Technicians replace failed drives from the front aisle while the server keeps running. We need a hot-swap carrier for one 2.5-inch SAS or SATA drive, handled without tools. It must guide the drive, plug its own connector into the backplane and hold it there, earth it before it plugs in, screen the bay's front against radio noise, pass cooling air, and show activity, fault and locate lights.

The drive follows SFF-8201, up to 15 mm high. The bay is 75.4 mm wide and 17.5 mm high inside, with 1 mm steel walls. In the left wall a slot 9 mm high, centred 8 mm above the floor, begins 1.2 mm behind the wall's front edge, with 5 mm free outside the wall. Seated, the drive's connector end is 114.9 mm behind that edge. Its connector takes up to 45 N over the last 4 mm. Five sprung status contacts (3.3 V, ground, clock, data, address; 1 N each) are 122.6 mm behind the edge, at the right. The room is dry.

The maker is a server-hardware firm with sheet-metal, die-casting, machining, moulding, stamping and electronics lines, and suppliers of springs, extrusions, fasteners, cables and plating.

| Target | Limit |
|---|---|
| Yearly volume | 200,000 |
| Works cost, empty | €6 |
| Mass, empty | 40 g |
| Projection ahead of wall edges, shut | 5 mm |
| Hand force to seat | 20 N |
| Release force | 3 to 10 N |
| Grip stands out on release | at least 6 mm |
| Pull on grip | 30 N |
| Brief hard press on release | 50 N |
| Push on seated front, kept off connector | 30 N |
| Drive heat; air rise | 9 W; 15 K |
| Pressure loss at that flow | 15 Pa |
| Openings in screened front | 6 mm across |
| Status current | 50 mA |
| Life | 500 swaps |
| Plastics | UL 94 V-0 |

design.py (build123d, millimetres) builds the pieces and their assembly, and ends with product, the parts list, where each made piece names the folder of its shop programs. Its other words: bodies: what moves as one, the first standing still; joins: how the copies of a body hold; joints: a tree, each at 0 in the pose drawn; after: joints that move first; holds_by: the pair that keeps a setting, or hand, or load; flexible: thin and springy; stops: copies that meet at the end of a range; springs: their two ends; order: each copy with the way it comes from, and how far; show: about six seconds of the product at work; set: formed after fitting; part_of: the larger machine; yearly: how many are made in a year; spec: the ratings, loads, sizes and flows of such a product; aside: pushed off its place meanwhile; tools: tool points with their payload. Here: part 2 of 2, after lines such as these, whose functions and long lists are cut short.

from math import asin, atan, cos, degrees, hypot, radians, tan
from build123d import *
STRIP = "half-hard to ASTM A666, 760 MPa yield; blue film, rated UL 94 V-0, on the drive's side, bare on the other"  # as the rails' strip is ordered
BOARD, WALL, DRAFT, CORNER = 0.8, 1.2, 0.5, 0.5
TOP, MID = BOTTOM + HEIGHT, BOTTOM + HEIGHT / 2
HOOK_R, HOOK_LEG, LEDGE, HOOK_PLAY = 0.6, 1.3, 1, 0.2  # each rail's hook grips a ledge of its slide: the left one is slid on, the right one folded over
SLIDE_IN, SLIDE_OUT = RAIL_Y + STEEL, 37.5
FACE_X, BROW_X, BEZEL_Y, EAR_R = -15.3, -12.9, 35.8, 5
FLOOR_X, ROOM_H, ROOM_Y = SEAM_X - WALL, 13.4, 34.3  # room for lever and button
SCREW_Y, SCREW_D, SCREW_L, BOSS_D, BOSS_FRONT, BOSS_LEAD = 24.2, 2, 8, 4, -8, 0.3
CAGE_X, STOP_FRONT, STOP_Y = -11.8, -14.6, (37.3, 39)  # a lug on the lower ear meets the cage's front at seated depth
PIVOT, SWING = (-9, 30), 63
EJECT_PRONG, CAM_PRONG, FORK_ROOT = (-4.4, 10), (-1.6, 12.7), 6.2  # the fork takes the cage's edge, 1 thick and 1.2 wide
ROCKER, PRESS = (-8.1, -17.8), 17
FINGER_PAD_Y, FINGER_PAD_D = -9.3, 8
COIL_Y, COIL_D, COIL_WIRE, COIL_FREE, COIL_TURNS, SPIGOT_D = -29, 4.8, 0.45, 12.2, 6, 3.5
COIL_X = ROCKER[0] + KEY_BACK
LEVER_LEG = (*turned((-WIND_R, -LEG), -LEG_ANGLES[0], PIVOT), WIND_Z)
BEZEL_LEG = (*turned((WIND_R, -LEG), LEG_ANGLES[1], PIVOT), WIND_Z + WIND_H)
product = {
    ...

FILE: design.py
    "pieces": {
        "Frame": {"folder": "frame", "material": "PC-ABS V0", "finish": "#2b2d30 plastic", "set": True},
        "Bezel": {"folder": "bezel", "material": "PC-ABS V0", "finish": "#2b2d30 plastic"},
        "Lever": {"folder": "lever", "material": "PC-ABS V0", "finish": "#2b2d30 plastic"},
        "Button": {"folder": "button", "material": "PC-ABS V0", "finish": "#2b2d30 plastic"},
        "Light guide": {"folder": "light_guide", "material": "PC", "finish": "clear"},  # a clear grade rated UL 94 V-0 at 1, its thinnest wall
        "Left rail": {"folder": "left_rail", "material": "stainless steel 304", "strip": STRIP, "finish": "stainless steel", "inside": "#7db6d4 plastic"},
        "Right rail": {"folder": "right_rail", "material": "stainless steel 304", "strip": STRIP, "finish": "stainless steel", "inside": "#7db6d4 plastic", "set": True},
        "Shield": {"folder": "shield", "material": "stainless spring steel 301", "finish": "stainless steel", "flexible": True},
        "Ground plate": {"folder": "ground_plate", "material": "stainless spring steel 301", "finish": "stainless steel", "flexible": True},
        "Lever spring": {"folder": "lever_spring", "material": "stainless spring steel 301", "finish": "stainless steel"},
        "Button spring": {"folder": "button_spring", "material": "stainless spring steel 301", "finish": "stainless steel"},
        "Pin": {"folder": "pin", "material": "bolt steel 23MnB4", "finish": "nickel steel"},
        "Lamp board": {"folder": "lamp_board", "material": "FR4"},  # both boards are ordered to UL 94 V-0
        "Contact board": {"folder": "contact_board", "material": "FR4"},
        "Flat cable": {"bought": "polyimide flex cable rated UL 94 V-0, 5 ways at 0.8, 128 long", "material": "polyimide", "finish": "#b9702a plastic", "grams": 0.2, "flexible": True},
        "Screw": {"bought": "wafer-head thread-forming screw for plastics M2x8", "material": "steel", "finish": "zinc steel", "grams": 0.25,
                  "threads": [{"male": True, "d": SCREW_D, "pitch": -0.8, "from": [0, 0, 0], "to": [0, 0, -SCREW_L]}]},
    },
    "bodies": {"frame": ["Frame-1"], "lever": ["Lever-1"], "button": ["Button-1"]},
    # The rails hang on their hooks and pegs, and the two screws clamp their front tabs. The right rail's hems are closed on the contact board.
    # The cable's glue is UL 94 V-0 transfer tape along the right slide, which ends 10 short of both folds.
    "joins": [["Pin-1", "Bezel-1", "press"], ["Pin-2", "Bezel-1", "press"], ["Contact board-1", "Right rail-1", "stake"], ["Frame-1", "Shield-1", "stake"],
              ["Flat cable-1", "Lamp board-1", "solder"], ["Flat cable-1", "Contact board-1", "solder"], ["Flat cable-1", "Frame-1", "glue"]],
    "joints": [
        {"name": "button", "type": "hinge", "on": "frame", "moves": "button", "at": [*ROCKER, MID], "axis": [0, 0, 1], "range": [0, PRESS]},
        {"name": "lever", "type": "hinge", "on": "frame", "moves": "lever", "at": [*PIVOT, MID], "axis": [0, 0, -1], "range": [0, SWING],
         "after": {"button": PRESS}, "holds_by": ["Button-1", "Lever-1"]}],
    "stops": [{"joint": "button", "at": 0, "between": ["Button-1", "Bezel-1"]}, {"joint": "button", "at": PRESS, "between": ["Button-1", "Bezel-1"]},
              {"joint": "lever", "at": 0, "between": ["Lever-1", "Bezel-1"]}, {"joint": "lever", "at": SWING, "between": ["Lever-1", "Frame-1"]}],
    "springs": [{"copy": "Button spring-1", "from": ["frame", [FLOOR_X, COIL_Y, MID]], "to": ["button", [COIL_X, COIL_Y, MID]]},
                {"copy": "Lever spring-1", "from": ["frame", BEZEL_LEG], "to": ["lever", LEVER_LEG]}],
    "order": [
        {"put": ["Frame-1"]},
        {"group": "circuit", "steps": [  # soldered by hot bar and tested as one unit
            {"put": ["Flat cable-1"]},
            {"put": ["Lamp board-1"], "from": [1, 0, 0], "travel": 10},
            {"put": ["Contact board-1"], "from": [-1, 0, 0], "travel": 10}]},
        {"put": ["@circuit"], "path": [[-4, 0, 0], [0, 2.3, -0.6], [-120, 0, 0]]},
        {"group": "front", "steps": [
            {"put": ["Bezel-1"]},
            {"put": ["Button spring-1"], "from": [-1, 0, 0], "travel": 15},
            {"put": ["Button-1"], "from": [-1, 0, 0], "travel": 15},
            {"group": "handle", "steps": [{"put": ["Lever-1"]}, {"put": ["Lever spring-1"], "from": [0, 0, 1], "travel": 10}]},
            {"put": ["@handle"], "from": [-1, 0, 0], "travel": 15, "aside": {"Button-1": [0, -1.2, 0]}},
            {"put": ["Pin-1", "Pin-2"], "from": [0, 0, 1], "travel": 20},
            {"put": ["Ground plate-1"], "from": [1, 0, 0], "travel": 15},
            {"put": ["Light guide-1"], "from": [1, 0, 0], "travel": 15}]},
        {"put": ["@front"], "from": [-1, 0, 0], "travel": 20},
        {"put": ["Shield-1"], "path": [[15, 0, 0], [0, 0, 25]]},  # over the four studs, which are then heat-staked
        {"put": ["Left rail-1"], "path": [[HOOK_LEG, 0, 0], [0, -5, 0], [5, 0, 0], [0, 0, 25]]},
        {"put": ["Right rail-1"], "path": [[0, 7, 0], [5, 0, 0], [0, 0, 25]]},  # its open hems pass over the contact board; then hems and hook are closed
        {"put": ["Screw-1", "Screw-2"], "from": [1, 0, 0], "travel": 12}],
    "show": [{"light": True, "seconds": 1}, {"move": {"button": PRESS}, "seconds": 0.6}, {"move": {"lever": SWING}, "seconds": 1.2},
             {"move": {"button": 0}, "seconds": 0.5}, {"move": {"lever": 6}, "seconds": 1.2}, {"move": {"button": PRESS}, "seconds": 0.3},
             {"move": {"lever": 0}, "seconds": 0.3}, {"move": {"button": 0}, "seconds": 0.3}, {"light": True, "seconds": 0.6}],
    "spec": {"mates": [["Left rail-1", "drive 2.5 bay"]],
             "swap": {"pull": [-1, 0, 0], "grip": "Lever-1", "release": "button", "tools": False},  # released in the bay, the lever's tip springs out 8 for the fingers
             "air": {"in": [-1, 0, 0], "watts": 9, "rise": 15}, "volts": 3.3, "watts": 0.1, "grams": 34, "size": [126.5, 81, 18],
             "loads": [{"on": "Lever-1", "newtons": 45, "way": [1, 0, 0], "at": [PIVOT[0] + CAM_PRONG[0], SLIDE_OUT + 1, MID]},  # the connector's force on the cam
                       {"on": "Bezel-1", "newtons": 30, "way": [-1, 0, 0], "at": [CAGE_X, SLIDE_OUT + 0.7, WALL / 2]},  # a thumb's push, on the depth stop
                       {"joint": "lever", "newtons": 30}, {"joint": "button", "newtons": 10},
                       {"on": "Button-1", "newtons": 50, "way": [1, 0, 0], "at": [FACE_X, ROCKER[1] + FINGER_PAD_Y, MID]}]},  # a hard press, for a moment
}
